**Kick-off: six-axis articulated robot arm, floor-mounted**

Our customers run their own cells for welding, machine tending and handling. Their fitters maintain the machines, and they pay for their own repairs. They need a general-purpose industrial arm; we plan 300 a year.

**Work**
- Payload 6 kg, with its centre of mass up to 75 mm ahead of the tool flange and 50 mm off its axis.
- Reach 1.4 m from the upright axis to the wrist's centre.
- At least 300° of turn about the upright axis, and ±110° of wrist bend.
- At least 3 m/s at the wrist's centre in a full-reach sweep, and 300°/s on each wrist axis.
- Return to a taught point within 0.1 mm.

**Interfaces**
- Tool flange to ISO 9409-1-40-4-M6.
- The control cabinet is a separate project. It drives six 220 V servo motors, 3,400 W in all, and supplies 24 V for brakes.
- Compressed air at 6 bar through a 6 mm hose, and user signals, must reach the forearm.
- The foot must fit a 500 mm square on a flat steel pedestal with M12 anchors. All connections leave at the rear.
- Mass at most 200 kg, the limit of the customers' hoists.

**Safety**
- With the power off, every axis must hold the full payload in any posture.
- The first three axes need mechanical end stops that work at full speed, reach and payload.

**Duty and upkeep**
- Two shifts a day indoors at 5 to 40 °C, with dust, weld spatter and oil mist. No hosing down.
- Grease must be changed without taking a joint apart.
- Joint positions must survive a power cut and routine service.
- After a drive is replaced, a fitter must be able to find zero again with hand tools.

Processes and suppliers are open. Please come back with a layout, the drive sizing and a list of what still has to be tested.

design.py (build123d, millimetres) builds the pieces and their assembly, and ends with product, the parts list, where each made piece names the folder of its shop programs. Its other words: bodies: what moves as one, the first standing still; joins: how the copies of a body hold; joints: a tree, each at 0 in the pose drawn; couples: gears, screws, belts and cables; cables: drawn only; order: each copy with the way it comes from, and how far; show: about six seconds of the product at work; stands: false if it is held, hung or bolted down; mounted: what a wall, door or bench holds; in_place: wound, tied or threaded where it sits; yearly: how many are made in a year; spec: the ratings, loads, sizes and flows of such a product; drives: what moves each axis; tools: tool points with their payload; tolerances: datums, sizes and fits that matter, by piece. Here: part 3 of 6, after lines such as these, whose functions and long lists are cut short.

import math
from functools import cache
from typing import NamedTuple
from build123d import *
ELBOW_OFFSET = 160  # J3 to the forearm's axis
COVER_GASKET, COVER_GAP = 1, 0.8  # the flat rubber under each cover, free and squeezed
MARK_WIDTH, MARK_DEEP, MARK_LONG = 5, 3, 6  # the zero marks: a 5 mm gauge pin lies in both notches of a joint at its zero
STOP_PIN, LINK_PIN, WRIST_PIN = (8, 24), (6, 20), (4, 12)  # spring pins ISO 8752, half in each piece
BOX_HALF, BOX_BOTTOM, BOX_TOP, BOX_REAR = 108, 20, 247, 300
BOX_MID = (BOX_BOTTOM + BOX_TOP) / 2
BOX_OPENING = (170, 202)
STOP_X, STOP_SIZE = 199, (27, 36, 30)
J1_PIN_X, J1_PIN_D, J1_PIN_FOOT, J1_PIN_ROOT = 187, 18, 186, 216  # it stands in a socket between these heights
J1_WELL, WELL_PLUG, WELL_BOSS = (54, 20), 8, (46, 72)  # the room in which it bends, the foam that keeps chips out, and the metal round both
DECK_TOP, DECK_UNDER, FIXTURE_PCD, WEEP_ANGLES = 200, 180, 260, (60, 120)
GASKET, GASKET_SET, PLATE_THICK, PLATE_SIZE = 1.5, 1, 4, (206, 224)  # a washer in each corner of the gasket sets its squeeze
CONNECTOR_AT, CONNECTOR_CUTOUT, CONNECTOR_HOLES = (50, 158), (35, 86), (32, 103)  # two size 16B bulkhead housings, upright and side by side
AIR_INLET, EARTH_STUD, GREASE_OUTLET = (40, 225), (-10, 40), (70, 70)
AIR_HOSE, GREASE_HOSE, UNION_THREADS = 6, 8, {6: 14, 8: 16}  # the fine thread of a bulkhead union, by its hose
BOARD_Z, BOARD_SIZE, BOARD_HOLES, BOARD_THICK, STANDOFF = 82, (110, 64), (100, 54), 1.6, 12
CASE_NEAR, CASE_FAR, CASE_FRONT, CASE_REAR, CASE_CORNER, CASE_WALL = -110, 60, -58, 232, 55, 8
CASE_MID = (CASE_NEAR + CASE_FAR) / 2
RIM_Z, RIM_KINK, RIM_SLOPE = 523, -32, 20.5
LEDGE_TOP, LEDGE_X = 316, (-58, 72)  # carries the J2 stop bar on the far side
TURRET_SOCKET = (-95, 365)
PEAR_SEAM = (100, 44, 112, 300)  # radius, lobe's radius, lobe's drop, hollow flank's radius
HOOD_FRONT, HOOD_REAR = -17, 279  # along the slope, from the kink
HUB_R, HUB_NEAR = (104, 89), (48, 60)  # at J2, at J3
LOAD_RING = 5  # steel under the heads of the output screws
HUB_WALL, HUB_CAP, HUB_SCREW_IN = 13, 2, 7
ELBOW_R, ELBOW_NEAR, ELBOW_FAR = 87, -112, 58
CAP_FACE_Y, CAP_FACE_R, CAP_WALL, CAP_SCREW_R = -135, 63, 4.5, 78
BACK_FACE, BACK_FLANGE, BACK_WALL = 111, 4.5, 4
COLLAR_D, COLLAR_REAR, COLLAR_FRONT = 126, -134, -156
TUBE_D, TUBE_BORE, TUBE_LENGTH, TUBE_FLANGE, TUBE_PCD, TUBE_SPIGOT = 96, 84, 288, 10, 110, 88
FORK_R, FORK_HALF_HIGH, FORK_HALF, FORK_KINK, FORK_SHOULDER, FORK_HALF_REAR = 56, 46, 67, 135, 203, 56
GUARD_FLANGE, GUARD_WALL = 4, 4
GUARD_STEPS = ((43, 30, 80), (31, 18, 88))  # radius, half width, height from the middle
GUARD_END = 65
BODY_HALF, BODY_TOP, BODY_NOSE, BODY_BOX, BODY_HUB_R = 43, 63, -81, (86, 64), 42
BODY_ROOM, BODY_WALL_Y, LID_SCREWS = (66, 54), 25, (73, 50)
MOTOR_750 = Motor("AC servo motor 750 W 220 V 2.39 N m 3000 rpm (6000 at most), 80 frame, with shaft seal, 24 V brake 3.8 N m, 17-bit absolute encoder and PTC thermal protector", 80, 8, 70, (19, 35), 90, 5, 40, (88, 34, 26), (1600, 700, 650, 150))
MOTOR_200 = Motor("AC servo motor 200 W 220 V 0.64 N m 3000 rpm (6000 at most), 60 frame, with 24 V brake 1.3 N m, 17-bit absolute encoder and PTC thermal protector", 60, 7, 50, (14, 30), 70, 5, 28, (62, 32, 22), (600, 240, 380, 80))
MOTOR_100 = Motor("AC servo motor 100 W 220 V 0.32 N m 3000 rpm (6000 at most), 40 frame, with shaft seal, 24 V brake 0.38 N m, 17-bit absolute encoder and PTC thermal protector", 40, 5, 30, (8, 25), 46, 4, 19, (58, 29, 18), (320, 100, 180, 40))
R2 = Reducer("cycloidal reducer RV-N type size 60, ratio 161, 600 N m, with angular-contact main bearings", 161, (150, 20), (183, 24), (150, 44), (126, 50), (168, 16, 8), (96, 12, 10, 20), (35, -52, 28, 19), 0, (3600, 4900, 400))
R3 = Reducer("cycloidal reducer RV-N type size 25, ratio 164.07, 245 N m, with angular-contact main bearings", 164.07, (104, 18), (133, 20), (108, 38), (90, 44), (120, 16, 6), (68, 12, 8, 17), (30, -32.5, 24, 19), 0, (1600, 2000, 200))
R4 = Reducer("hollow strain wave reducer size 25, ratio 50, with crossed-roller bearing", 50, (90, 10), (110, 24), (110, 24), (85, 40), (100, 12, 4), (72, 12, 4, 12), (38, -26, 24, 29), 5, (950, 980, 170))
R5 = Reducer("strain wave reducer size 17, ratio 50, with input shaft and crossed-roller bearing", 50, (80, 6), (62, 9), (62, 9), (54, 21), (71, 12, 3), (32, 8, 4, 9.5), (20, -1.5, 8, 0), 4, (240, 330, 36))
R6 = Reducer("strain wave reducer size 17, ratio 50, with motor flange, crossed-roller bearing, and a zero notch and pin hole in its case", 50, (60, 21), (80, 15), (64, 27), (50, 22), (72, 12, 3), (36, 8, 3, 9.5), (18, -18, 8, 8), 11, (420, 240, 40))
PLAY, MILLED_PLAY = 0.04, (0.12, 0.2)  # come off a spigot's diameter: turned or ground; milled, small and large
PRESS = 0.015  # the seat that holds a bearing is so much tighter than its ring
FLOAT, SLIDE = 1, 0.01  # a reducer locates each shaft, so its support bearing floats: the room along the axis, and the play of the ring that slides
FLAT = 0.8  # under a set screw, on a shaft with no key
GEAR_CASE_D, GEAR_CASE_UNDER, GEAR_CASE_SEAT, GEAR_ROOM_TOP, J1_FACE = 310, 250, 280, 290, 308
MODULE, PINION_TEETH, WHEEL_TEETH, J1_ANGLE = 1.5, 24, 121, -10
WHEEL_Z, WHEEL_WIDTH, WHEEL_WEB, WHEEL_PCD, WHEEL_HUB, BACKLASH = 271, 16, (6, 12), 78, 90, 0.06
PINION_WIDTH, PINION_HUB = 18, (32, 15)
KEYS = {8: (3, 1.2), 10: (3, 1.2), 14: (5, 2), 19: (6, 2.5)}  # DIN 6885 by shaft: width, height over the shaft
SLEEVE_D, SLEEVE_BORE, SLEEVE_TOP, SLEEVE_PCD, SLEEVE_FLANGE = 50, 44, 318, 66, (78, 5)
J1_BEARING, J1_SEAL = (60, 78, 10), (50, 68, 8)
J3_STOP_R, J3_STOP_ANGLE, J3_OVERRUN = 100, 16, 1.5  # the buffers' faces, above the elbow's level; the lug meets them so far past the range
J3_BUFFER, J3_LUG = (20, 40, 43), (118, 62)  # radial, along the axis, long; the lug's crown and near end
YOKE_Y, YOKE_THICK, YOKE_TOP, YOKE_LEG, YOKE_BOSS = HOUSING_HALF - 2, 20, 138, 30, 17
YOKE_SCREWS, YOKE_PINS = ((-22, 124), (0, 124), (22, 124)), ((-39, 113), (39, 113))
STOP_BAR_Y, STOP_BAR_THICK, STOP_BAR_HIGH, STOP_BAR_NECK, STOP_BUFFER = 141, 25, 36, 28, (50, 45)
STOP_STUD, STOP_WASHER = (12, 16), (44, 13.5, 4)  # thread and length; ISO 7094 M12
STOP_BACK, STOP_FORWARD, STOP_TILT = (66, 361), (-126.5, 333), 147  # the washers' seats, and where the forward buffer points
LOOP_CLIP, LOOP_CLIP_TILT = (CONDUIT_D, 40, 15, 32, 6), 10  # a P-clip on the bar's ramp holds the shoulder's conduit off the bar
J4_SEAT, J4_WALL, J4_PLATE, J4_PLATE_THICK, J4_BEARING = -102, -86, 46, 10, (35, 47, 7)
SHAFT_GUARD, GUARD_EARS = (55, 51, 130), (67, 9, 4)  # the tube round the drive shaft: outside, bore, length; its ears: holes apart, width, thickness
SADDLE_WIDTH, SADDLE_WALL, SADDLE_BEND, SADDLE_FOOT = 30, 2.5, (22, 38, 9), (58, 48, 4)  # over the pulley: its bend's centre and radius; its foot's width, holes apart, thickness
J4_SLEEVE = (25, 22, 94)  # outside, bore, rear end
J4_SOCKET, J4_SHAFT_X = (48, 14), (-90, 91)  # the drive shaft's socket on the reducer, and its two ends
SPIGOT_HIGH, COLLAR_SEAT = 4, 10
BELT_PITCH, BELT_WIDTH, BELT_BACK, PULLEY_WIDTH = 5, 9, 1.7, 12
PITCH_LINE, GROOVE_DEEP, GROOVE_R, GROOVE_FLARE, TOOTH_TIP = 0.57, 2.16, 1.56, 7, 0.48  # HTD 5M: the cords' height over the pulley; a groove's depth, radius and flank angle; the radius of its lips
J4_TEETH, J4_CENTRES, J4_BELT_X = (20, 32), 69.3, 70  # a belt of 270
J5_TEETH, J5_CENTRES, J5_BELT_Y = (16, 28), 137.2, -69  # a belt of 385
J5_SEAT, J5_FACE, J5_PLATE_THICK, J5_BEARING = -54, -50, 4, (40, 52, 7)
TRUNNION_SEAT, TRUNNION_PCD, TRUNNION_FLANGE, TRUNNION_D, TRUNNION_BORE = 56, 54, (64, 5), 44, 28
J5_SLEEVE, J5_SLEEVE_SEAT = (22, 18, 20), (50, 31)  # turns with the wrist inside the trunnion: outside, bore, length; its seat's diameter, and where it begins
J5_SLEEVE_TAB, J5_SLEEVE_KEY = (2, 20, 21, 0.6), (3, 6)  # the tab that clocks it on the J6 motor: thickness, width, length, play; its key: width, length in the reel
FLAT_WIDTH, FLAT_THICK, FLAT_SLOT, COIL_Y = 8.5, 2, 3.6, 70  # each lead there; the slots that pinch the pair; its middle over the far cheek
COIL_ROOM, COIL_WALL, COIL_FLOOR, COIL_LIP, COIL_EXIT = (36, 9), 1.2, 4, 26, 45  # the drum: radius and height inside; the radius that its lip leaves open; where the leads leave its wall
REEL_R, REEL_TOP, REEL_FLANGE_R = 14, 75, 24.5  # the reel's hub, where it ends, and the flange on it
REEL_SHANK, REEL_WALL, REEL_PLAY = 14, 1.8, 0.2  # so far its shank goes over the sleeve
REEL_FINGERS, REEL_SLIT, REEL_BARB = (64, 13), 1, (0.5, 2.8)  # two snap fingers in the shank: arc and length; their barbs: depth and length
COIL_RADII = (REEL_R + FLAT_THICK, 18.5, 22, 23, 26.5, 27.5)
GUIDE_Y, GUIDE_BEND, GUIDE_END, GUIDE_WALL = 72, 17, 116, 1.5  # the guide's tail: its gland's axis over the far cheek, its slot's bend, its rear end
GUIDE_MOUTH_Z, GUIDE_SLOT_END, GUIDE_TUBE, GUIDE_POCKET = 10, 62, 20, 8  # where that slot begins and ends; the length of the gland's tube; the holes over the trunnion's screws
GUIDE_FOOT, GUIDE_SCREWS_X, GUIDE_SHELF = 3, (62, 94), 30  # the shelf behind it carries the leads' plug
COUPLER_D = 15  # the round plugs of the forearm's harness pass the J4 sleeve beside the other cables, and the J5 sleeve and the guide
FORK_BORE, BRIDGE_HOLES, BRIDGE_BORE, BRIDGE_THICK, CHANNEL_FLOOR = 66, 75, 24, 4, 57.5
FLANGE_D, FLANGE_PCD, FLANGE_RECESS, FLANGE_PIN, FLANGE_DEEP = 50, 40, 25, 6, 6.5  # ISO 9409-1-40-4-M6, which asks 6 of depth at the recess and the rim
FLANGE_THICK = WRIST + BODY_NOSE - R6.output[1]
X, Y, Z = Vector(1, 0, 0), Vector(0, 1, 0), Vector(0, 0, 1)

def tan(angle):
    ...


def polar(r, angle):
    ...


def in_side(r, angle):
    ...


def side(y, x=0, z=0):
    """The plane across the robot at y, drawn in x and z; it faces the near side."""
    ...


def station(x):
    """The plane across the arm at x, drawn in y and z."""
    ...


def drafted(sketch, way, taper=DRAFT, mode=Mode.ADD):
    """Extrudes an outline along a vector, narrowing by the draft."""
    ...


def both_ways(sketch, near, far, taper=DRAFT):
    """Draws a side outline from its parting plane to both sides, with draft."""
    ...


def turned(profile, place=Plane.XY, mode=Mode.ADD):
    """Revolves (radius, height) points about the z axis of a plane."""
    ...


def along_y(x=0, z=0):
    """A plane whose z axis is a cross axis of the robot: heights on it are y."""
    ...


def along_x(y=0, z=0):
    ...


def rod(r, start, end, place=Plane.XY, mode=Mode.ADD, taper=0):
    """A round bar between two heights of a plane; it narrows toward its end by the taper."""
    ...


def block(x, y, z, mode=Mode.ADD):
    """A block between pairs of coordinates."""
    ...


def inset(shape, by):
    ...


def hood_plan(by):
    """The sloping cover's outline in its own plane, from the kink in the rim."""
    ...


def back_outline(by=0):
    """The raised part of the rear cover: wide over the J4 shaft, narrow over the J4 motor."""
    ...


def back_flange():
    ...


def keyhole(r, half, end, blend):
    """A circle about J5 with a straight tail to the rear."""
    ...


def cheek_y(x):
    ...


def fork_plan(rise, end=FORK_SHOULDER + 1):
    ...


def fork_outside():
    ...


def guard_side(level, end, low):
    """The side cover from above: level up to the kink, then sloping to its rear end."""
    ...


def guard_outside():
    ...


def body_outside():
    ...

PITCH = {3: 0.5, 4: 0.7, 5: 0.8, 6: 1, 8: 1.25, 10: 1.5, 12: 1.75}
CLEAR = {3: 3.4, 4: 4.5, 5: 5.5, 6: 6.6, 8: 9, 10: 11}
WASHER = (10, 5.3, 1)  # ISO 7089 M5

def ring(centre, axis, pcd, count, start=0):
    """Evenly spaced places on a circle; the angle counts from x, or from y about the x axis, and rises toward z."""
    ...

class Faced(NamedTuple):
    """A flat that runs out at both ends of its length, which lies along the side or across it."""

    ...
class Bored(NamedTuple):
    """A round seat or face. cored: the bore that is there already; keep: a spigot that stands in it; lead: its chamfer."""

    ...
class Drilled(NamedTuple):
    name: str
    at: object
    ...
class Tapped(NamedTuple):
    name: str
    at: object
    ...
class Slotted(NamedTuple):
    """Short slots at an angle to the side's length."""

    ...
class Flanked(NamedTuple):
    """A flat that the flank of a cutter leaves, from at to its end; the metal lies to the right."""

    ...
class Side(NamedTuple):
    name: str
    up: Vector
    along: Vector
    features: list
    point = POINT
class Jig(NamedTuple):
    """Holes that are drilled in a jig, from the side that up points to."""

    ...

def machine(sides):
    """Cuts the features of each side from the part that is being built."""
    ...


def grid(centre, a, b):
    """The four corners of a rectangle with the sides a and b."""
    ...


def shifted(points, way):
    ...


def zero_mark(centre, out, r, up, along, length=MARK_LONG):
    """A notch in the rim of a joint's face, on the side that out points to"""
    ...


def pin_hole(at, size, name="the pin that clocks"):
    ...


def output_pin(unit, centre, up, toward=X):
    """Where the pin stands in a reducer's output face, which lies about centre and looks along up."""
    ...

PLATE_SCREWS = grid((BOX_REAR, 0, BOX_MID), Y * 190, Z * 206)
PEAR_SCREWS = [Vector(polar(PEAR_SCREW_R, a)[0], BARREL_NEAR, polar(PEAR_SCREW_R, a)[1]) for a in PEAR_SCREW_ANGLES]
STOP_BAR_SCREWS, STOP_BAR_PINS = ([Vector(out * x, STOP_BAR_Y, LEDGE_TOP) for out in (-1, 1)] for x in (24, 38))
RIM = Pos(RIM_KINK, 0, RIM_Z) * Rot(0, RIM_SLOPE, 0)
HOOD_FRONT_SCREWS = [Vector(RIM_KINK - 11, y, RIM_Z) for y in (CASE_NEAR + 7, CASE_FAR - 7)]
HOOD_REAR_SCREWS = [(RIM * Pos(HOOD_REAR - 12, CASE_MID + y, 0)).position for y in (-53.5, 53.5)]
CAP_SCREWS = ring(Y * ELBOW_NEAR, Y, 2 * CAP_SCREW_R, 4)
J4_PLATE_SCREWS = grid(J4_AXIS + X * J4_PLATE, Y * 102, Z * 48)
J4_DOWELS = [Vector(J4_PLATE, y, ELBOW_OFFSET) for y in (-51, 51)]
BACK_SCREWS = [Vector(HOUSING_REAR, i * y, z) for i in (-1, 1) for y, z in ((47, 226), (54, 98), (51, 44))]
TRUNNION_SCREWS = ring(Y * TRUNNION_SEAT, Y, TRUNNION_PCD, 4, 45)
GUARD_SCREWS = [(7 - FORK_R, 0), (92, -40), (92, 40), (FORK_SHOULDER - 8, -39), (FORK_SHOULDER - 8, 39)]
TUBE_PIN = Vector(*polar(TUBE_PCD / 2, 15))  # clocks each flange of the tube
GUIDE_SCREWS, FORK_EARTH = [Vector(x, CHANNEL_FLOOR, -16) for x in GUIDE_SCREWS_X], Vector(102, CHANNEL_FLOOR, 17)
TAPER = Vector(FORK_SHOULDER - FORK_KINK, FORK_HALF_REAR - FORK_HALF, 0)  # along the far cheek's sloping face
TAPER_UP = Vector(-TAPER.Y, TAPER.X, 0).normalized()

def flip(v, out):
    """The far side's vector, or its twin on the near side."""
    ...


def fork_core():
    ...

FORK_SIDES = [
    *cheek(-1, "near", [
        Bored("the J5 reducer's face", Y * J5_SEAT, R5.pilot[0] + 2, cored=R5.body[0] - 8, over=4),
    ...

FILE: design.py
def make_fork():
    with BuildPart() as part:
        add(fork_outside())
        add(fork_core(), mode=Mode.SUBTRACT)
        machine(FORK_SIDES)
    return part.part


@cache
def guard_core():
    with BuildPart() as core:
        low = FORK_HALF_REAR - 2
        for r, half, high in GUARD_STEPS:
            with BuildPart() as step:
                extrude(side(1 - low) * keyhole(r - GUARD_WALL - 0.5, half - GUARD_WALL - 0.3, FORK_SHOULDER - 12, 22 + GUARD_WALL), amount=high - GUARD_WALL - low + 1)
                fillet([e for e in step.faces().sort_by(Axis.Y)[0].edges() if e.center().X < FORK_SHOULDER - 30], 1.5)
        extrude(guard_side(GUARD_STEPS[1][2] - GUARD_WALL + 0.3, GUARD_END - GUARD_WALL, low - 2), amount=70, both=True, mode=Mode.INTERSECT)
        # the print covers the flange
        with BuildPart():
            with BuildSketch(side(-low, 72), mode=Mode.PRIVATE) as print_:
                RectangleRounded(2 * 72 + 2 * FORK_R + 14, 2 * FORK_R + 14, 10)
            both_ways(print_.sketch, 20, 16)
            extrude(fork_plan(-2, FORK_SHOULDER + 6), amount=80, both=True, mode=Mode.INTERSECT)
    return core.part


GUARD_SEATS = [Vector(x, -cheek_y(x) - GUARD_FLANGE + (1 if x > FORK_KINK else 0), z) for x, z in GUARD_SCREWS]
GUARD_SIDES = [
    Side("inside", Y, X, [
        Faced("the flange", ((FORK_KINK - FORK_R - 4) / 2, -FORK_HALF, 0), 2 * FORK_R + 4, FORK_KINK + FORK_R + 4, 3, across=True),
        Drilled("screw holes", [(x, -FORK_HALF, z) for x, z in GUARD_SCREWS[:3]], CLEAR[4], GUARD_FLANGE + 1),
    ]),
    Side("inside, sloping end", -flip(TAPER_UP, -1), flip(TAPER, -1), [Faced("the slope", flip(Vector(FORK_KINK, FORK_HALF, 0) + TAPER.normalized() * 38, -1), 2 * FORK_HALF_HIGH + 4, 76, 8, across=True)]),
    Side("outside", -Y, X, [Bored("seats of the rear screws", GUARD_SEATS[3:], 9, over=3), Drilled("rear screw holes", GUARD_SEATS[3:], CLEAR[4], 5)]),
]


def make_side_cover():
    with BuildPart() as part:
        add(guard_outside())
        add(guard_core(), mode=Mode.SUBTRACT)
        machine(GUARD_SIDES)
    return part.part


# ================================================================ wrist body: core, seats and holes
J5_OUTPUT = J5_SEAT + R5.output[1]
J5_OUTPUT_SCREWS = ring(Y * -BODY_WALL_Y, Y, *R5.output_ring[:2])
J6_CASE_SCREWS, J6_CASE_PIN = ring(Z * BODY_NOSE, Z, *R6.case_ring[:2], 15), Vector(0, R6.case_ring[0] / 2, BODY_NOSE)
LID_HOLES = grid(Z * BODY_TOP, X * LID_SCREWS[0], Y * LID_SCREWS[1])


@cache
def body_core():
    with BuildPart() as core:
        with BuildSketch(Plane.XY.offset(-52)):
            RectangleRounded(BODY_ROOM[0], BODY_ROOM[1], 13)
        extrude(amount=BODY_TOP + 52 + 6)
        rod(26, -BODY_ROOM[1] / 2 - 1, -BODY_WALL_Y + 2, along_y(), Mode.SUBTRACT)
        turned([(0, BODY_NOSE - 31), (R6.pilot[0] / 2 - 2.5, BODY_NOSE - 30), (R6.pilot[0] / 2 - 2.5, -48), (0, -48)])
        turned([(0, 20), (21, 20), (21, BODY_HALF + 28), (0, BODY_HALF + 29)], along_y())
        with BuildPart():
            with BuildSketch(station(0), mode=Mode.PRIVATE) as print_:
                with Locations((0, BODY_TOP)):
                    Rectangle(BODY_BOX[1] + 12, 32, align=(Align.CENTER, Align.MIN))
            for way in (X, -X):
                drafted(print_.sketch, way * (BODY_BOX[0] / 2 + 4))
            split(bisect_by=Plane.XY.offset(BODY_TOP + 1.8))
    return core.part


BODY_SIDES = [
    Side("top", Z, X, [Faced("the lid's seat", Z * BODY_TOP, 90, 70, 3), Tapped("lid screws", LID_HOLES, 4, 10)]),
    Side("nose", -Z, X, [
        Faced("the nose", Z * BODY_NOSE, 90, 90, 4),
        Bored("the J6 reducer's seat", Z * BODY_NOSE, R6.pilot[0], 34, R6.pilot[0] - 6, fit=True, lead=0.5),
        Tapped("J6 case screws", J6_CASE_SCREWS, 3, 11),
        pin_hole(J6_CASE_PIN, WRIST_PIN, "the pin that clocks the J6 case"),
    ]),
    Side("far side", Y, X, [
        Faced("the far hub", Y * BODY_HALF, 88, 88, 4),
        Bored("the bearing's seat", Y * BODY_HALF, J5_BEARING[1] - PRESS, J5_BEARING[2], 40, fit=True, lead=0.5),
        Bored("the sleeve's seat", Y * (BODY_HALF - J5_BEARING[2]), J5_SLEEVE_SEAT[0], BODY_HALF - J5_BEARING[2] - BODY_WALL_Y, 40),
        Drilled("the J5 zero mark", (0, BODY_HALF, MARK_DEEP - MARK_WIDTH / 2 - FORK_R), MARK_WIDTH, MARK_LONG),
        Bored("the seat of the J5 output screws", Y * -BODY_WALL_Y, 46, over=3),
    ]),
    Side("near side", -Y, X, [
        Faced("the near hub", Y * -BODY_HALF, 88, 88, 4),
        Bored("the J5 output's seat", Y * -BODY_HALF, R5.output[0], BODY_HALF + J5_OUTPUT, fit=True, lead=0.5),
        Drilled("J5 output screws", shifted(J5_OUTPUT_SCREWS, Y * (J5_OUTPUT + BODY_WALL_Y)), CLEAR[4], 9),
        Drilled("the pin that clocks", output_pin(R5, Y * J5_OUTPUT, Y), WRIST_PIN[0], 9),
    ]),
]


def make_wrist_body():
    with BuildPart() as part:
        add(body_outside())
        add(body_core(), mode=Mode.SUBTRACT)
        machine(BODY_SIDES)
    return part.part


# ================================================================ turned pieces
# A profile lists (radius, z) along the outside with z rising, then back along the bore.
def keyway(bore):
    """DIN 6885: the keyway's width, and its floor from the axis."""
    return KEYS[bore][0], bore / 2 + KEYS[bore][1] + 0.3


def cut_keyway(bore, start, end, mode=Mode.SUBTRACT):
    width, floor = keyway(bore)
    return block((0, floor), (-width / 2, width / 2), (start, end), mode)


def tooth_gaps(teeth, start, end):
    """The gaps of a 20 degree involute gear that has a tooth on its x axis."""
    pitch = MODULE * teeth / 2
    base, root, tip = pitch * math.cos(math.radians(20)), pitch - 1.25 * MODULE, pitch + MODULE + 0.2

    def flank(r, out):
        pressure = math.acos(min(base / r, 1))
        half = (math.pi * MODULE / 2 + BACKLASH) / (2 * pitch) + math.tan(pressure) - pressure - tan(20) + math.radians(20)
        return polar(r, 180 / teeth + out * math.degrees(half))

    low = max(base, root + 0.3 * MODULE)
    with BuildSketch(Plane.XY.offset(start), mode=Mode.PRIVATE) as gaps:
        with BuildSketch(mode=Mode.PRIVATE) as gap:
            with BuildLine():
                for out in (-1, 1):
                    ThreePointArc(flank(low, out), flank(pitch, out), flank(tip, out))
                Line(flank(tip, -1), flank(tip, 1))
                ThreePointArc(flank(low, -1), polar(root, 180 / teeth), flank(low, 1))
            make_face()
        with PolarLocations(0, teeth):
            add(gap.sketch)
    extrude(gaps.sketch, amount=end - start, mode=Mode.SUBTRACT)


WHEEL_R, WHEEL_TOP = MODULE * (WHEEL_TEETH / 2 + 1), GEAR_ROOM_TOP - WHEEL_Z - FLOAT
WHEEL_PROFILE = [
    (WHEEL_R - 0.5, 0), (WHEEL_R, 0.5), (WHEEL_R, WHEEL_WIDTH - 0.5), (WHEEL_R - 0.5, WHEEL_WIDTH),
    (J1_BEARING[0] / 2 + 3, WHEEL_WIDTH), (J1_BEARING[0] / 2 + 3, WHEEL_TOP), (J1_BEARING[0] / 2, WHEEL_TOP), (J1_BEARING[0] / 2, WHEEL_WEB[0] + 0.5), (J1_BEARING[0] / 2 + 0.5, WHEEL_WEB[0]),
    (WHEEL_R - 17, WHEEL_WEB[0]), (WHEEL_R - 11, 0),
]
WHEEL_SCREWS = ring(Z * WHEEL_WEB[1], Z, WHEEL_PCD, 6)
WHEEL_JIG = [Jig(Z, Drilled("grease holes", ring(Z * WHEEL_WIDTH, Z, 126, 6, 30), 9, WHEEL_WIDTH - WHEEL_WEB[0] + 1))]
WHEEL_SIDES = [
    Side("top", Z, X, [
        Bored("counterbores", ring(Z * WHEEL_WIDTH, Z, WHEEL_PCD, 6), 10, WHEEL_WIDTH - WHEEL_WEB[1]),
        Drilled("screw holes", WHEEL_SCREWS, CLEAR[5], WHEEL_WEB[1] - WHEEL_WEB[0] + 1),
    ])
]


def make_centre_gear():
    with BuildPart() as part:
        turned(WHEEL_PROFILE)
        tooth_gaps(WHEEL_TEETH, 0, WHEEL_WIDTH)
        machine(WHEEL_JIG + WHEEL_SIDES)
    return part.part


PINION_R, PINION_LENGTH, PINION_BORE = MODULE * (PINION_TEETH / 2 + 1), PINION_WIDTH + PINION_HUB[1], MOTOR_750.shaft[0]
PINION_PROFILE = [
    (PINION_R - 0.5, 0), (PINION_R, 0.5), (PINION_R, PINION_WIDTH), (PINION_HUB[0] / 2, PINION_WIDTH), (PINION_HUB[0] / 2, PINION_LENGTH - 0.5), (PINION_HUB[0] / 2 - 0.5, PINION_LENGTH),
    (PINION_BORE / 2 + 0.5, PINION_LENGTH), (PINION_BORE / 2, PINION_LENGTH - 0.5), (PINION_BORE / 2, 0),
]
PINION_SCREW = Vector(0, PINION_HUB[0] / 2, PINION_LENGTH - PINION_HUB[1] / 2)
PINION_JIG = [Jig(Y, Tapped("set screw", PINION_SCREW, 5, (PINION_HUB[0] - PINION_BORE) / 2 + 2))]


def make_pinion():
    with BuildPart() as part:
        turned(PINION_PROFILE)
        tooth_gaps(PINION_TEETH, 0, PINION_WIDTH)
        cut_keyway(PINION_BORE, 0, PINION_LENGTH)
        machine(PINION_JIG)
    return part.part


SLEEVE_LENGTH, SLEEVE_R = SLEEVE_TOP - DECK_UNDER, (SLEEVE_D - PLAY) / 2
SLEEVE_PROFILE = [
    (SLEEVE_FLANGE[0] / 2, -SLEEVE_FLANGE[1]), (SLEEVE_FLANGE[0] / 2, 0), (SLEEVE_R, 0), (SLEEVE_R, SLEEVE_LENGTH - 3), (SLEEVE_R - 1, SLEEVE_LENGTH),
    (SLEEVE_BORE / 2 + 1, SLEEVE_LENGTH), (SLEEVE_BORE / 2, SLEEVE_LENGTH - 1), (SLEEVE_BORE / 2, 1.5 - SLEEVE_FLANGE[1]), (SLEEVE_BORE / 2 + 1.5, -SLEEVE_FLANGE[1]),
]
SLEEVE_JIG = [Jig(-Z, Drilled("screw holes", ring(-Z * SLEEVE_FLANGE[1], Z, SLEEVE_PCD, 4, 45), CLEAR[5], SLEEVE_FLANGE[1] + 1))]


def make_j1_sleeve():  # keeps the harness off the J1 reducer
    with BuildPart() as part:
        turned(SLEEVE_PROFILE)
        machine(SLEEVE_JIG)
    return part.part


J1_PIN_LENGTH, J1_PIN_SEAT, J1_PIN_R = BOX_TOP + STOP_SIZE[2] - J1_PIN_FOOT, J1_PIN_ROOT - J1_PIN_FOOT + 1, J1_PIN_D / 2
J1_PIN_PROFILE = [
    (J1_PIN_R - 1, 0), (J1_PIN_R - PLAY, 1), (J1_PIN_R - PLAY, J1_PIN_SEAT), (J1_PIN_R, J1_PIN_SEAT + 1), (J1_PIN_R, J1_PIN_LENGTH - 1.5), (J1_PIN_R - 1.5, J1_PIN_LENGTH),
    (0, J1_PIN_LENGTH), (0, 0),
]


def make_j1_stop_pin():  # set in with a drop of retaining compound
    with BuildPart() as part:
        turned(J1_PIN_PROFILE)
    return part.part


SHAFT_LENGTH, SHAFT_SHOULDER, SHAFT_R, SHAFT_BORE = J4_SHAFT_X[1] - J4_SHAFT_X[0], J4_PLATE + FLOAT - J4_SHAFT_X[0], R4.input[0] / 2, R4.input[3]
SHAFT_PROFILE = [
    (J4_SOCKET[0] / 2, 0), (J4_SOCKET[0] / 2, J4_SOCKET[1] + 2), (SHAFT_R, J4_SOCKET[1] + 7), (SHAFT_R, SHAFT_SHOULDER), ((J4_BEARING[0] + PRESS) / 2, SHAFT_SHOULDER), ((J4_BEARING[0] + PRESS) / 2, SHAFT_SHOULDER + J4_BEARING[2] + 1),
    ((J4_BEARING[0] - PLAY) / 2, SHAFT_SHOULDER + J4_BEARING[2] + 2), ((J4_BEARING[0] - PLAY) / 2, SHAFT_LENGTH - 0.5), ((J4_BEARING[0] - PLAY) / 2 - 0.5, SHAFT_LENGTH),
    (SHAFT_BORE / 2, SHAFT_LENGTH), (SHAFT_BORE / 2, J4_SOCKET[1]), (SHAFT_R, J4_SOCKET[1]), (SHAFT_R, 0.5), (SHAFT_R + 0.5, 0),
]
SHAFT_JIG = [Jig(way, Tapped("set screw", way * J4_SOCKET[0] / 2 + Z * J4_SOCKET[1] / 2, 5, J4_SOCKET[0] / 2 - SHAFT_R + 2)) for way in (X, Y)]
SHAFT_FLAT, FLAT_LONG = J4_BEARING[0] / 2 - FLAT, 12
SHAFT_SIDES = [Side("pulley end", Z, X, [Flanked("a flat for a set screw", *(way * SHAFT_FLAT + Z.cross(way) * run + Z * (SHAFT_LENGTH - FLAT_LONG) for run in (8, -8)), FLAT_LONG, 10) for way in (X, -Y)])]


def make_drive_shaft():
    with BuildPart() as part:
        turned(SHAFT_PROFILE)
        machine(SHAFT_SIDES + SHAFT_JIG)
    return part.part


class Pulley(NamedTuple):
    """An HTD 5M pulley: the hub stands on z = 0, then come one flange and the teeth."""

    teeth: int
    bore: float
    hub: tuple  # diameter, length
    screw: int

    @property
    def r(self):
        return self.teeth * BELT_PITCH / (2 * math.pi) - PITCH_LINE

    @property
    def belt_z(self):
        return self.hub[1] + 1 + PULLEY_WIDTH / 2

    @property
    def profile(self):
        hub, z, top, rim, bore = self.hub[0] / 2, self.hub[1], self.hub[1] + 1 + PULLEY_WIDTH, round(self.r + 2.5), self.bore / 2
        return [(hub, 0), (hub, z), (rim, z), (rim, z + 1), (self.r, z + 1), (self.r, top), (bore + 0.5, top), (bore, top - 0.5), (bore, 0.5), (bore + 0.5, 0)]

    @property
    def groove(self):
        """One flank of the groove that lies on the x axis: the centres of its floor and its lip, and where floor, flank, lip and rim meet."""
        floor, along, out = X * (self.r - GROOVE_DEEP + GROOVE_R), Vector(*polar(1, GROOVE_FLARE)), Vector(*polar(1, GROOVE_FLARE + 90))
        behind = floor + out * (GROOVE_R + TOOTH_TIP)
        lip = behind + along * (math.sqrt((self.r - TOOTH_TIP) ** 2 - behind.dot(out) ** 2) - behind.dot(along))
        return floor, lip, floor + out * GROOVE_R, lip - out * TOOTH_TIP, lip.normalized() * self.r

    @property
    def jig(self):
        ways = (Y,) if self.bore in KEYS else (X, Y)
        return [Jig(way, Tapped("set screw", way * self.hub[0] / 2 + Z * self.hub[1] / 2, self.screw, (self.hub[0] - self.bore) / 2 + 3 * PITCH[self.screw])) for way in ways]


J4_PULLEYS = (Pulley(J4_TEETH[0], MOTOR_200.shaft[0], (26, 7), 4), Pulley(J4_TEETH[1], J4_BEARING[0], (47, 14), 5))
J5_PULLEYS = (Pulley(J5_TEETH[0], MOTOR_100.shaft[0], (20, 7), 4), Pulley(J5_TEETH[1], 10, (22, 7), 4))


def pulley(one):
    floor, _, root, flank, rim = one.groove
    with BuildSketch() as groove:
        with BuildLine():
            half = [Line(root, flank), RadiusArc(flank, rim, -TOOTH_TIP), Line(rim, rim + X)]
            mirror(half, Plane.XZ)
            ThreePointArc(root, floor - X * GROOVE_R, (root.X, -root.Y))
            Line(rim + X, (rim.X + 1, -rim.Y))
        make_face()
    with BuildPart() as part:
        turned(one.profile)
        with BuildSketch(Plane.XY.offset(one.hub[1] + 1)):
            with PolarLocations(0, one.teeth, 180 / one.teeth):
                add(groove.sketch)
        extrude(amount=PULLEY_WIDTH, mode=Mode.SUBTRACT)
        if one.bore in KEYS:
            cut_keyway(one.bore, 0, one.belt_z + PULLEY_WIDTH)
        machine(one.jig)
    return part.part


def make_j4_motor_pulley():
    return pulley(J4_PULLEYS[0])


def make_j4_shaft_pulley():
    return pulley(J4_PULLEYS[1])


def make_j5_motor_pulley():
    return pulley(J5_PULLEYS[0])


def make_j5_shaft_pulley():
    return pulley(J5_PULLEYS[1])


COLLAR_LENGTH, COLLAR_RECESS, SPIGOT_R = COLLAR_REAR - COLLAR_FRONT, R4.output[1] - J4_SEAT + COLLAR_REAR, TUBE_SPIGOT / 2 - PLAY
COLLAR_END, COLLAR_BORE = COLLAR_LENGTH + SPIGOT_HIGH, J4_SLEEVE[0] + 0.1  # the sleeve is glued in
COLLAR_PROFILE = [
    (COLLAR_D / 2 - 1, 0), (COLLAR_D / 2, 1), (COLLAR_D / 2, COLLAR_LENGTH - 0.5), (COLLAR_D / 2 - 0.5, COLLAR_LENGTH), (SPIGOT_R, COLLAR_LENGTH), (SPIGOT_R, COLLAR_END - 0.5), (SPIGOT_R - 0.5, COLLAR_END),
    (COLLAR_BORE / 2 + 1, COLLAR_END), (COLLAR_BORE / 2, COLLAR_END - 1), (COLLAR_BORE / 2, COLLAR_RECESS), (R4.output[0] / 2, COLLAR_RECESS), (R4.output[0] / 2, 0.5), (R4.output[0] / 2 + 0.5, 0),
]
COLLAR_SCREWS = ring(Z * (COLLAR_RECESS + COLLAR_SEAT), Z, *R4.output_ring[:2])
COLLAR_SIDES = [
    Side("front", Z, X, [
        Bored("counterbores", ring(Z * COLLAR_END, Z, *R4.output_ring[:2]), 8, COLLAR_END - COLLAR_RECESS - COLLAR_SEAT),
        Drilled("J4 output screws", COLLAR_SCREWS, CLEAR[4], COLLAR_SEAT + 1),
        Tapped("tube screws", ring(Z * COLLAR_LENGTH, Z, TUBE_PCD, 12), 5, 11.5),
        pin_hole(TUBE_PIN + Z * COLLAR_LENGTH, WRIST_PIN, "the tube's pin"),
        Drilled("the J4 output's pin", output_pin(R4, Z * COLLAR_END, Z), WRIST_PIN[0], COLLAR_END - COLLAR_RECESS + 1),
        zero_mark(Z * COLLAR_LENGTH, X, COLLAR_D / 2, Z, X, COLLAR_LENGTH + 0.5),
    ])
]


def make_collar():
    with BuildPart() as part:
        turned(COLLAR_PROFILE)
        machine(COLLAR_SIDES)
    return part.part


J4_SLEEVE_LENGTH, J4_SLEEVE_MOUTH = J4_SLEEVE[2] - COLLAR_FRONT + SPIGOT_HIGH, 0.8


def make_j4_sleeve():  # keeps the wrist's cables off the drive shaft
    with BuildPart() as part:
        with BuildSketch():
            Circle(J4_SLEEVE[0] / 2)
            Circle(J4_SLEEVE[1] / 2, mode=Mode.SUBTRACT)
        extrude(amount=J4_SLEEVE_LENGTH)
        chamfer(part.edges().filter_by(GeomType.CIRCLE).group_by(SortBy.RADIUS)[0], J4_SLEEVE_MOUTH)
    return part.part


TUBE_BLEND = 2
TUBE_END = [(TUBE_BORE / 2, SPIGOT_HIGH + 0.5), (TUBE_SPIGOT / 2, SPIGOT_HIGH + 0.5), (TUBE_SPIGOT / 2, 0.5), (TUBE_SPIGOT / 2 + 0.5, 0)]
TUBE_RIM = [(COLLAR_D / 2 - 0.5, 0), (COLLAR_D / 2, 0.5), (COLLAR_D / 2, TUBE_FLANGE - 0.5), (COLLAR_D / 2 - 0.5, TUBE_FLANGE), (TUBE_D / 2, TUBE_FLANGE)]
TUBE_PROFILE = [*TUBE_RIM, *((r, TUBE_LENGTH - z) for r, z in (TUBE_END + TUBE_RIM)[::-1]), *TUBE_END]
TUBE_JIG = [Jig(up, hole) for up, z in ((-Z, 0), (Z, TUBE_LENGTH)) for hole in (Drilled("flange holes", ring(Z * z, Z, TUBE_PCD, 12), CLEAR[5], TUBE_FLANGE + 1), pin_hole(TUBE_PIN + Z * z, WRIST_PIN))]


def make_tube():
    with BuildPart() as part:
        turned(TUBE_PROFILE)
        fillet([e for e in part.edges().filter_by(GeomType.CIRCLE) if abs(e.radius - TUBE_D / 2) < 0.01], TUBE_BLEND)
        machine(TUBE_JIG)
    return part.part


TRUNNION_SHOULDER = TRUNNION_SEAT - BODY_HALF - FLOAT
TRUNNION_END, JOURNAL_R = TRUNNION_SHOULDER + FLOAT + J5_BEARING[2] + 1, (J5_BEARING[0] - PLAY / 2) / 2
TRUNNION_PROFILE = [
    (TRUNNION_FLANGE[0] / 2, -TRUNNION_FLANGE[1]), (TRUNNION_FLANGE[0] / 2, 0), ((TRUNNION_D - PLAY) / 2, 0), ((TRUNNION_D - PLAY) / 2, TRUNNION_SHOULDER), (JOURNAL_R, TRUNNION_SHOULDER), (JOURNAL_R, TRUNNION_END - 0.8), (JOURNAL_R - 0.8, TRUNNION_END),
    (TRUNNION_BORE / 2 + 2, TRUNNION_END), (TRUNNION_BORE / 2, TRUNNION_END - 2), (TRUNNION_BORE / 2, 2 - TRUNNION_FLANGE[1]), (TRUNNION_BORE / 2 + 2, -TRUNNION_FLANGE[1]),
]
TRUNNION_JIG = [Jig(-Z, Drilled("screw holes", ring(-Z * TRUNNION_FLANGE[1], Z, TRUNNION_PCD, 4, 45), CLEAR[4], TRUNNION_FLANGE[1] + 1))]


def make_trunnion():  # carries the wrist's far side and passes the J6 cables
    with BuildPart() as part:
        turned(TRUNNION_PROFILE)
        machine(TRUNNION_JIG)
    return part.part

def make_j5_sleeve():  # holds the J6 leads on the wrist's side, keeps them off the trunnion and turns their reel
    (outside, bore, length), (seat, start), (thick, wide, long, play) = J5_SLEEVE, J5_SLEEVE_SEAT, J5_SLEEVE_TAB
    with BuildPart() as part:
        # the cup is glued in from inside the body, up to the bearing's outer ring
        rod(seat / 2 - 0.15, 0, BODY_HALF - J5_BEARING[2] - start)
        rod(seat / 2 - 1.5, 2.5, length, mode=Mode.SUBTRACT)
        rod(outside / 2, 0, length)
        chamfer(part.edges().group_by(Axis.Z)[-1], 0.5)
        rod(bore / 2, 0, length, mode=Mode.SUBTRACT)
        fillet(part.edges().filter_by(GeomType.CIRCLE).group_by(SortBy.RADIUS)[0], 1)
        # the reel's barbs catch in two windows, and are pressed free through them from the bore
        half = polar(outside / 2, REEL_FINGERS[0] / 2)[1]
        block((-half, half), (-outside / 2, outside / 2), (length - REEL_SHANK, length - REEL_SHANK + REEL_BARB[1] + REEL_PLAY), Mode.SUBTRACT)
        # the key and the tab
        block((-outside / 2 - GUIDE_WALL, -bore / 2), (-J5_SLEEVE_KEY[0] / 2, J5_SLEEVE_KEY[0] / 2), (1, length - REEL_SHANK + J5_SLEEVE_KEY[1]))
        with BuildSketch():
            with Locations((-(MOTOR_100.frame + thick) / 2 - play, 0)):
                SlotOverall(wide, thick, 90)
        extrude(amount=-long)
    return part.part


def make_lead_reel():  # turns with the wrist, and winds the J6 leads up and down in the guide's drum
    (outside, bore, length), (arc, long), (deep, high) = J5_SLEEVE, REEL_FINGERS, REEL_BARB
    seat, r, crest = J5_SLEEVE_SEAT[1] + length, (outside + REEL_PLAY) / 2, REEL_R + 2 * FLAT_THICK + COIL_WALL
    mouth, face, tip = seat - REEL_SHANK, REEL_TOP + GUIDE_WALL, outside / 2 - deep
    barb = [(r + 0.5, mouth), (tip, mouth + high - deep), (tip, mouth + high), (r + 0.5, mouth + high)]
    with BuildPart() as part:
        # the hub is a snail, which lifts the second turn over the start of the first
        with BuildSketch(side(REEL_TOP)):
            with BuildLine():
                ThreePointArc((0, -REEL_R), (-REEL_R, 0), (0, REEL_R))
                ThreePointArc((0, REEL_R), ((REEL_R + crest) / 2, (REEL_R - crest) / 2), (0, -crest))
                Line((0, -crest), (0, -REEL_R))
            make_face()
        extrude(amount=FLAT_WIDTH)
        rod(REEL_FLANGE_R, REEL_TOP, face, along_y())
        # the shank, with its barbs, slits and keyway; the bore passes the leads' plug
        rod(r + REEL_WALL, mouth, REEL_TOP, along_y())
        turned([(0, mouth), (r + 0.5, mouth), (r, mouth + 0.5), (r, seat), (bore / 2, seat), (bore / 2, face), (0, face)], along_y(), Mode.SUBTRACT)
        for middle in (-90, 90):
            revolve(Face(Wire.make_polygon([in_side(radius, middle + arc / 2) + Y * y for radius, y in barb])), Axis.Y, arc)
        with BuildSketch(side(mouth + long)):
            for out in (-1, 1):
                Rectangle(REEL_SLIT, 2 * REEL_R, out * arc / 2)
        extrude(amount=long, mode=Mode.SUBTRACT)
        half = J5_SLEEVE_KEY[0] / 2 + REEL_PLAY
        block((-REEL_R, 0), (mouth, mouth + J5_SLEEVE_KEY[1] + 1), (-half, half), Mode.SUBTRACT)
        # the slot that grips the coil's inner end; the flange is open where the leads are pressed into it
        with BuildSketch(side(face, z=-COIL_RADII[0] / 2)):
            Circle((COIL_RADII[0] + FLAT_SLOT) / 2)
            Circle((COIL_RADII[0] - FLAT_SLOT) / 2, mode=Mode.SUBTRACT)
            Rectangle(crest, 2 * crest, align=(Align.MIN, Align.CENTER), mode=Mode.INTERSECT)
            with Locations((0, (FLAT_SLOT - COIL_RADII[0]) / 2)):
                Rectangle(REEL_FLANGE_R, REEL_FLANGE_R, align=Align.MAX)
        extrude(amount=face - COIL_Y + FLAT_WIDTH / 2, mode=Mode.SUBTRACT)
    return part.part


GUIDE_R, SHELF_Y = J5_SLEEVE[1] / 2 + GUIDE_WALL, GUIDE_Y - J5_SLEEVE[1] / 2
COIL_OUT = COIL_ROOM[0] - FLAT_THICK  # the pair's middle where it lies on the drum's wall


def on_exit(z):
    """The place at this height on the tangent along which the leads leave the drum."""
    x, top = polar(COIL_OUT, COIL_EXIT)
    return x + (top - z) * tan(COIL_EXIT), z


def guide_slot(width):
    with BuildSketch() as slot:
        with BuildLine():
            FilletPolyline(polar(COIL_OUT, COIL_EXIT), on_exit(0), (GUIDE_SLOT_END, 0), radius=GUIDE_BEND)
        trace(line_width=width)
    return slot.sketch


def make_lead_guide():  # the drum in which the J6 leads coil about J5, clear of all metal, and their way along the far cheek
    (r, high), (front, rear) = COIL_ROOM, GUIDE_SCREWS
    floor, roof = COIL_Y - high / 2, COIL_Y + high / 2
    with BuildPart() as part:
        block((front.X - 5, rear.X + 5), (CHANNEL_FLOOR, CHANNEL_FLOOR + GUIDE_FOOT), (front.Z - 4.5, GUIDE_R))
        block((front.X - 5, rear.X + 5), (CHANNEL_FLOOR, floor), (-GUIDE_R, GUIDE_R))
        block((0, front.X), (floor - COIL_FLOOR, floor), (-GUIDE_R, GUIDE_R))
        # the drum, and the slot that grips the coil's outer end
        with BuildSketch(side(roof)):
            Circle(r + COIL_WALL)
            add(guide_slot(FLAT_SLOT + 2 * COIL_WALL))
        extrude(amount=high + COIL_FLOOR)
        with BuildSketch(side(roof)) as room:
            Circle(r)
            add(guide_slot(FLAT_SLOT))
            fillet(room.vertices().sort_by_distance(on_exit(GUIDE_MOUTH_Z))[0], 0.5)
        extrude(amount=high, mode=Mode.SUBTRACT)
        rod(TRUNNION_BORE / 2, floor - COIL_FLOOR, floor, along_y(), Mode.SUBTRACT)
        blind(shifted(TRUNNION_SCREWS, Y * (floor - TRUNNION_SEAT)), GUIDE_POCKET, COIL_FLOOR, Y)
        # the lip keeps the outer turns off the cover; it is open where the leads are laid into the slot
        with BuildSketch():
            Polygon((COIL_LIP, roof), (r + COIL_WALL, roof), (r + COIL_WALL / 2, roof + COIL_WALL), (COIL_LIP, roof + COIL_WALL), align=None)
        revolve(axis=Axis.Y, revolution_arc=360 - 2 * COIL_EXIT)
        # the gland's tube and the plug's shelf
        block((GUIDE_END - GLAND_LENGTH, GUIDE_END + GUIDE_SHELF), (SHELF_Y - SADDLE_WALL, SHELF_Y), (-COUPLER_D / 2, COUPLER_D / 2))
        block((GUIDE_END - GLAND_LENGTH, GUIDE_END), (SHELF_Y, GUIDE_Y), (-COUPLER_D / 2, COUPLER_D / 2))
        rod(GUIDE_R, GUIDE_END - GUIDE_TUBE, GUIDE_END, along_x(GUIDE_Y))
        rod(GUIDE_R - GUIDE_WALL, GUIDE_SLOT_END, GUIDE_END, along_x(GUIDE_Y), Mode.SUBTRACT)
        blind(shifted(GUIDE_SCREWS, Y * GUIDE_FOOT), CLEAR[3], GUIDE_FOOT, Y)
    return part.part


FLANGE_SPIGOT, FLANGE_SEAT, FLANGE_NECK = (20, 2), 8, 49  # the neck runs clear inside the reducer's case
FLANGE_PROFILE = [
    ((FLANGE_SPIGOT[0] - PLAY) / 2 - 0.5, -FLANGE_SPIGOT[1]), ((FLANGE_SPIGOT[0] - PLAY) / 2, 0.5 - FLANGE_SPIGOT[1]), ((FLANGE_SPIGOT[0] - PLAY) / 2, 0), (FLANGE_NECK / 2, 0), (FLANGE_NECK / 2, FLANGE_THICK - FLANGE_DEEP),
    ((FLANGE_D - PLAY / 2) / 2, FLANGE_THICK - FLANGE_DEEP), ((FLANGE_D - PLAY / 2) / 2, FLANGE_THICK - 0.5), (FLANGE_D / 2 - 0.5, FLANGE_THICK), (0, FLANGE_THICK), (0, -FLANGE_SPIGOT[1]),
]
J6_MARK = R6.body[1] - 1  # at J6's zero the gauge pin lies in a notch across the nose of the reducer's case, and enters the flange's neck
FLANGE_JIG = [
    Jig(-Z, pin_hole(output_pin(R6, (0, 0, 0), Z), WRIST_PIN)),
    Jig(-Y, Drilled("the zero mark", Vector(0, -FLANGE_D / 2, J6_MARK - R6.output[1]), MARK_WIDTH, MARK_DEEP + 1)),
]
FLANGE_SCREWS = ring(Z * FLANGE_SEAT, Z, *R6.output_ring[:2], 22.5)
FLANGE_SIDES = [
    Side("tool side", Z, X, [
        Bored("the tool's recess", Z * FLANGE_THICK, FLANGE_RECESS, FLANGE_DEEP, fit=True, lead=0.5),
        Bored("counterbores", shifted(FLANGE_SCREWS, Z * (FLANGE_THICK - FLANGE_SEAT)), 6, FLANGE_THICK - FLANGE_SEAT),
        Drilled("J6 output screws", FLANGE_SCREWS, CLEAR[3], FLANGE_SEAT + 1),
        Drilled("the tool's pin", (FLANGE_PCD / 2, 0, FLANGE_THICK), FLANGE_PIN, 7, reamed=True),
        Tapped("the tool's screws", ring(Z * FLANGE_THICK, Z, FLANGE_PCD, 4, 45), 6, FLANGE_THICK + 2),
    ])
]


def make_tool_flange():  # ISO 9409-1-40-4-M6; it closes the J6 reducer's grease room
    with BuildPart() as part:
        turned(FLANGE_PROFILE)
        machine(FLANGE_SIDES + FLANGE_JIG)
    return part.part


# ================================================================ pieces from sheet and plate
def sheet_part(outline, thickness, sides=()):
    with BuildPart() as part:
        extrude(outline, amount=thickness)
        machine(sides)
    return part.part


def flat(points):
    return [(p.X, p.Y) for p in points]


def in_plate(y, z):
    return Vector(y, z - BOX_MID, PLATE_THICK)


CONNECTORS = [in_plate(out * CONNECTOR_AT[0], CONNECTOR_AT[1]) for out in (-1, 1)]
CONNECTOR_SCREWS = [p for middle in CONNECTORS for p in grid(middle, X * CONNECTOR_HOLES[0], Y * CONNECTOR_HOLES[1])]
STANDOFFS = grid(in_plate(0, BOARD_Z), X * BOARD_HOLES[0], Y * BOARD_HOLES[1])
PLATE_HOLES = [in_plate(p.Y, p.Z) for p in PLATE_SCREWS]
PLATE_JIG = [
    Jig(Z, Tapped("connector screws", CONNECTOR_SCREWS, 4, PLATE_THICK + 2)),
    Jig(Z, Drilled("standoffs", STANDOFFS, 4.2, PLATE_THICK + 1)),
    Jig(Z, Tapped("the air inlet", in_plate(*AIR_INLET), UNION_THREADS[AIR_HOSE], PLATE_THICK + 2, pitch=1)),
    Jig(Z, Tapped("the J1 grease outlet", in_plate(*GREASE_OUTLET), UNION_THREADS[GREASE_HOSE], PLATE_THICK + 2, pitch=1)),
]


def plate_outline():
    with BuildSketch() as outline:
        RectangleRounded(*PLATE_SIZE, 8)
        with Locations(flat(CONNECTORS)):  # heavy-duty connectors, size 16B
            RectangleRounded(*CONNECTOR_CUTOUT, 2, mode=Mode.SUBTRACT)
        with Locations(flat(PLATE_HOLES)):
            Circle(CLEAR[5] / 2, mode=Mode.SUBTRACT)
        with Locations(flat([in_plate(*EARTH_STUD)])):
            Circle(CLEAR[6] / 2, mode=Mode.SUBTRACT)
    return outline.sketch


def make_connector_plate():
    return sheet_part(plate_outline(), PLATE_THICK, PLATE_JIG)


def gasket_outline():
    with BuildSketch() as outline:
        RectangleRounded(*PLATE_SIZE, 8)
        RectangleRounded(*BOX_OPENING, 12, mode=Mode.SUBTRACT)
        with Locations(flat(PLATE_HOLES)):
            Circle(WASHER[0] / 2, mode=Mode.SUBTRACT)
    return outline.sketch


def make_gasket():
    return sheet_part(gasket_outline(), GASKET)


def frame_outline(outside, inside, holes, screw):
    """A flat frame with its screw holes."""
    with BuildSketch() as outline:
        add(outside)
        add(inside, mode=Mode.SUBTRACT)
        with Locations(holes):
            Circle(CLEAR[screw] / 2, mode=Mode.SUBTRACT)
    return outline.sketch


def draped(outline, kink, out, angle):
    """A gasket that lies over a ridge: what is beyond the kink, along x or against it, falls away by the angle."""
    with BuildPart() as part:
        whole, ridge, across = extrude(outline, amount=COVER_GASKET), Axis((kink, 0, 0), Y * out), Plane((kink, 0, 0), z_dir=X * out)
        split(bisect_by=across, keep=Keep.BOTTOM)
        revolve([f for f in part.faces() if abs(f.center().X - kink) < 1e-6], ridge, angle)
        add(split(whole, across, mode=Mode.PRIVATE).rotate(ridge, angle))
    return part.part


def shoulder_gasket_outline():
    return frame_outline(inset(PEAR_SEAM, 0.5), inset(PEAR_SEAM, 15), [(p.X, p.Z) for p in PEAR_SCREWS], 5)


def hood_gasket_outline():
    with BuildSketch() as opening:
        with Locations((HOOD_FRONT + 8, CASE_MID)):
            RectangleRounded(HOOD_REAR - HOOD_FRONT - 22, CASE_FAR - CASE_NEAR - 24, 46, align=(Align.MIN, Align.CENTER))
    holes = [(p.X - RIM_KINK, p.Y) for p in HOOD_FRONT_SCREWS] + flat([(RIM.inverse() * Pos(p)).position for p in HOOD_REAR_SCREWS])
    return frame_outline(hood_plan(0.5), opening.sketch, holes, 4)


def elbow_gasket_outline():
    return frame_outline(Circle(ELBOW_R - 1.5), Circle(CAP_SCREW_R - 6.5), [(p.X, p.Z) for p in CAP_SCREWS], 5)


def rear_gasket_outline():
    return frame_outline(back_flange(), back_outline(BACK_WALL), [(p.Y, p.Z) for p in BACK_SCREWS], 4)


def side_gasket_outline():
    slope = TAPER.length / TAPER.X
    holes = [(x + max(x - FORK_KINK, 0) * (slope - 1), z) for x, z in GUARD_SCREWS]
    return frame_outline(keyhole(FORK_R - 0.5, FORK_HALF_HIGH - 0.5, FORK_SHOULDER - 1.5, 40), keyhole(42, 32.5, FORK_SHOULDER - 15, 15), holes, 4)


def lid_gasket_outline():
    return frame_outline(RectangleRounded(BODY_BOX[0] - 1, BODY_BOX[1] - 1, LID_CORNER), RectangleRounded(*BODY_ROOM, 13), flat(LID_HOLES), 4)


HOOD_DRAPE, SIDE_DRAPE = (0, -1, RIM_SLOPE), (FORK_KINK, 1, TAPER.get_angle(X))


def make_shoulder_gasket():
    return sheet_part(shoulder_gasket_outline(), COVER_GASKET)


def make_hood_gasket():
    return draped(hood_gasket_outline(), *HOOD_DRAPE)


def make_elbow_gasket():
    return sheet_part(elbow_gasket_outline(), COVER_GASKET)


def make_rear_gasket():
    return sheet_part(rear_gasket_outline(), COVER_GASKET)


def make_side_gasket():
    return draped(side_gasket_outline(), *SIDE_DRAPE)


def make_lid_gasket():
    return sheet_part(lid_gasket_outline(), COVER_GASKET)


def load_ring_outline(unit):
    """Spreads the preload of a reducer's output screws, so that the casting under it bears less than 150 MPa."""
    pcd, count, screw, _ = unit.output_ring
    return frame_outline(Circle(pcd / 2 + 1.5 * screw), Circle(pcd / 2 - 1.5 * screw), flat(ring((0, 0, 0), Z, pcd, count)), screw)


def make_j2_load_ring():
    return sheet_part(load_ring_outline(R2), LOAD_RING)


def make_j3_load_ring():
    return sheet_part(load_ring_outline(R3), LOAD_RING)


def bridge_outline():
    with BuildSketch() as outline:
        Circle(TUBE_BORE / 2 - 0.6)
        Rectangle(TUBE_BORE, BRIDGE_BORE + 10, mode=Mode.INTERSECT)
        fillet(outline.vertices(), 2)
    return frame_outline(outline.sketch, Circle(BRIDGE_BORE / 2), flat(ring((0, 0, 0), Z, BRIDGE_HOLES, 2)), 3)


def make_cable_bridge():  # holds the wrist's cables at the fork, so that J4 twists them along the whole tube
    return sheet_part(bridge_outline(), BRIDGE_THICK)


def well_plug_outline():
    with BuildSketch() as outline:
        SlotOverall(J1_WELL[0] + 1.4, J1_WELL[1] + 1.4, rotation=90)
        Circle(J1_PIN_D / 2 - 0.3, mode=Mode.SUBTRACT)  # it grips the pin
    return outline.sketch


def make_well_plug():
    return sheet_part(well_plug_outline(), WELL_PLUG)


BOARD_SCREWS = grid(Z * BOARD_THICK, X * BOARD_HOLES[0], Y * BOARD_HOLES[1])
CELL_ROWS, CELL_X, HOLDER_PEG, PEG_D = (3, -17), 26, (23.24, 6), 2.64  # two AA holders, Keystone 2460


def make_battery_board():  # keeps the encoders' turn counts while the mains is off
    with BuildPart() as part:
        with BuildSketch():
            Rectangle(*BOARD_SIZE)
            with Locations(flat(BOARD_SCREWS)):
                Circle(1.6, mode=Mode.SUBTRACT)
            with Locations([(k * HOLDER_PEG[0], y - k * HOLDER_PEG[1]) for y in CELL_ROWS for k in (-1, 1)]):
                Circle(PEG_D / 2, mode=Mode.SUBTRACT)
        extrude(amount=BOARD_THICK)
    return part.part


def hub_cap_outline(r):
    with BuildSketch() as outline:
        Circle(r - 2)
        with PolarLocations(r - HUB_SCREW_IN, 4):
            Circle(CLEAR[4] / 2, mode=Mode.SUBTRACT)
    return outline.sketch


def make_shoulder_cap():
    return sheet_part(hub_cap_outline(HUB_R[0]), HUB_CAP)


def make_elbow_cap():
    return sheet_part(hub_cap_outline(HUB_R[1]), HUB_CAP)


STOP_BAR_TOP, STOP_NOSE = LEDGE_TOP + STOP_BAR_HIGH, Vector(*polar(1, STOP_TILT))
STOP_SEATS = [(Vector(*STOP_BACK, STOP_BAR_THICK / 2), Y), (Vector(*STOP_FORWARD, STOP_BAR_THICK / 2), STOP_NOSE)]
# The ramp touches the clip's ring, which lies in line with the turret's socket.
RAMP_WAY, RAMP_UP = (Vector(*polar(1, LOOP_CLIP_TILT + turn)) for turn in (0, 90))
LOOP_CLIP_SEAT = Vector(*TURRET_SOCKET, STOP_BAR_THICK / 2) - RAMP_UP * LOOP_CLIP[1] / 2 + RAMP_WAY * LOOP_CLIP[3]
STOP_BAR_JIG = [
    Jig(Y, Drilled("screw holes", [(p.X, STOP_BAR_TOP, STOP_BAR_THICK / 2) for p in STOP_BAR_SCREWS], CLEAR[10], STOP_BAR_HIGH + 1)),
    Jig(-Y, pin_hole([(p.X, LEDGE_TOP, STOP_BAR_THICK / 2) for p in STOP_BAR_PINS], STOP_PIN, "pin holes")),
    *(Jig(up, Tapped("a buffer's stud", seat, STOP_STUD[0], STOP_STUD[1] - STOP_WASHER[2] + 3)) for seat, up in STOP_SEATS),
    Jig(RAMP_UP, Tapped("the conduit clamp's screw", LOOP_CLIP_SEAT, LOOP_CLIP[4], 12)),
]


def stop_bar_outline():
    (x, z), nose, neck = STOP_BACK, Vector(STOP_FORWARD), LEDGE_TOP + STOP_BAR_NECK
    across = STOP_NOSE.rotate(Axis.Z, 90) * (LEDGE_TOP - nose.Y) / STOP_NOSE.X
    ramp = [(LOOP_CLIP_SEAT.X + (high - LOOP_CLIP_SEAT.Y) / tan(LOOP_CLIP_TILT), high) for high in (STOP_BAR_TOP, neck)]
    with BuildSketch() as outline:
        Polygon(nose + across, (x + 14, LEDGE_TOP), (x + 16, z), (x - 16, z), (x - 24, STOP_BAR_TOP), *ramp, nose - across, align=None)
        fillet(outline.vertices(), 2)
    return outline.sketch


def make_stop_bar():  # the J2 stops
    return sheet_part(stop_bar_outline(), STOP_BAR_THICK, STOP_BAR_JIG)


# The yoke is drawn about J3, from its outer face. Each leg: the middle of its buffer's seat, the way back along it, and the way outward.
YOKE_LEGS = [(outward * J3_STOP_R + Z.cross(outward) * k * J3_BUFFER[2], Z.cross(outward) * k, outward) for k in (1, -1) for outward in [Vector(*polar(1, 90 - k * (90 - J3_STOP_ANGLE)))]]
YOKE_JIG = [
    Jig(-Z, Drilled("screw holes", list(YOKE_SCREWS), CLEAR[8], YOKE_THICK + 1)),
    Jig(-Z, Drilled("pin holes", list(YOKE_PINS), STOP_PIN[0], YOKE_THICK + 1)),
    *(Jig(back, Drilled("a buffer's screw", seat + back * YOKE_LEG + Z * YOKE_THICK / 2, CLEAR[8], YOKE_LEG + 1)) for seat, back, _ in YOKE_LEGS),
]


def yoke_outline():
    (seat, back, outward), half = YOKE_LEGS[0], J3_BUFFER[0] / 2
    notch = seat + back * YOKE_LEG - outward * half
    leg = [Vector(24, HUB_R[1] + 4), seat - outward * (half + 2), seat + outward * half, notch + outward * 2 * half, notch, notch + back * (YOKE_TOP - notch.Y) / back.Y]
    with BuildSketch() as outline:
        Polygon(*leg, *((-p.X, p.Y) for p in leg[::-1]), align=None)
        fillet(outline.vertices(), 2)
    return outline.sketch


def make_stop_yoke():  # the J3 stops
    return sheet_part(yoke_outline(), YOKE_THICK, YOKE_JIG)


# The J4 plate is drawn about the J4 axis, on the face that lies on the housing's ledges.
J4_MOTOR_SCREWS = ring((0, -J4_CENTRES, J4_PLATE_THICK), Z, MOTOR_200.pcd, 4, 45)
J4_PLATE_HOLES = [Vector(p.Y, p.Z - ELBOW_OFFSET, J4_PLATE_THICK) for p in J4_PLATE_SCREWS]
J4_TENSION = 3  # travel of the motor in its slots
J4_PLATE_SIDES = [
    Side("front", -Z, X, [
        Bored("the bearing's seat", (0, 0, 0), J4_BEARING[1] + SLIDE, J4_PLATE_THICK + 0.5, 42, fit=True, lead=0.5),
        Slotted("the motor's slots", shifted(J4_MOTOR_SCREWS, -Z * J4_PLATE_THICK), J4_TENSION, 6, J4_PLATE_THICK + 0.5),
        Drilled("screw holes", shifted(J4_PLATE_HOLES, -Z * J4_PLATE_THICK), CLEAR[5], J4_PLATE_THICK + 0.5),
        Drilled("the dowel that locates", (J4_DOWELS[0].Y, 0, 0), 5, J4_PLATE_THICK + 0.5, reamed=True),
        Slotted("the slot for the dowel that clocks", [Vector(J4_DOWELS[1].Y, 0, 0)], 2, 5, J4_PLATE_THICK + 0.5, 0),
    ])
]
SHAFT_GUARD_SCREWS = ring((0, 0, 0), Z, GUARD_EARS[0], 2)
SADDLE_SCREWS = [Vector(out * SADDLE_FOOT[1] / 2, SADDLE_BEND[0] + 4, J4_PLATE_THICK) for out in (-1, 1)]
SADDLE_TOP = SADDLE_BEND[0] + SADDLE_BEND[2] + SADDLE_WALL
J4_COUPLER_AT = Vector(50, 10, J4_PLATE_THICK)
J4_PLATE_JIG = [
    Jig(Z, Tapped("guard and saddle screws", shifted(SHAFT_GUARD_SCREWS, Z * J4_PLATE_THICK) + SADDLE_SCREWS, 4, J4_PLATE_THICK + 2)),
    Jig(Z, Tapped("the coupler's screw", J4_COUPLER_AT, 3, J4_PLATE_THICK + 1)),
]
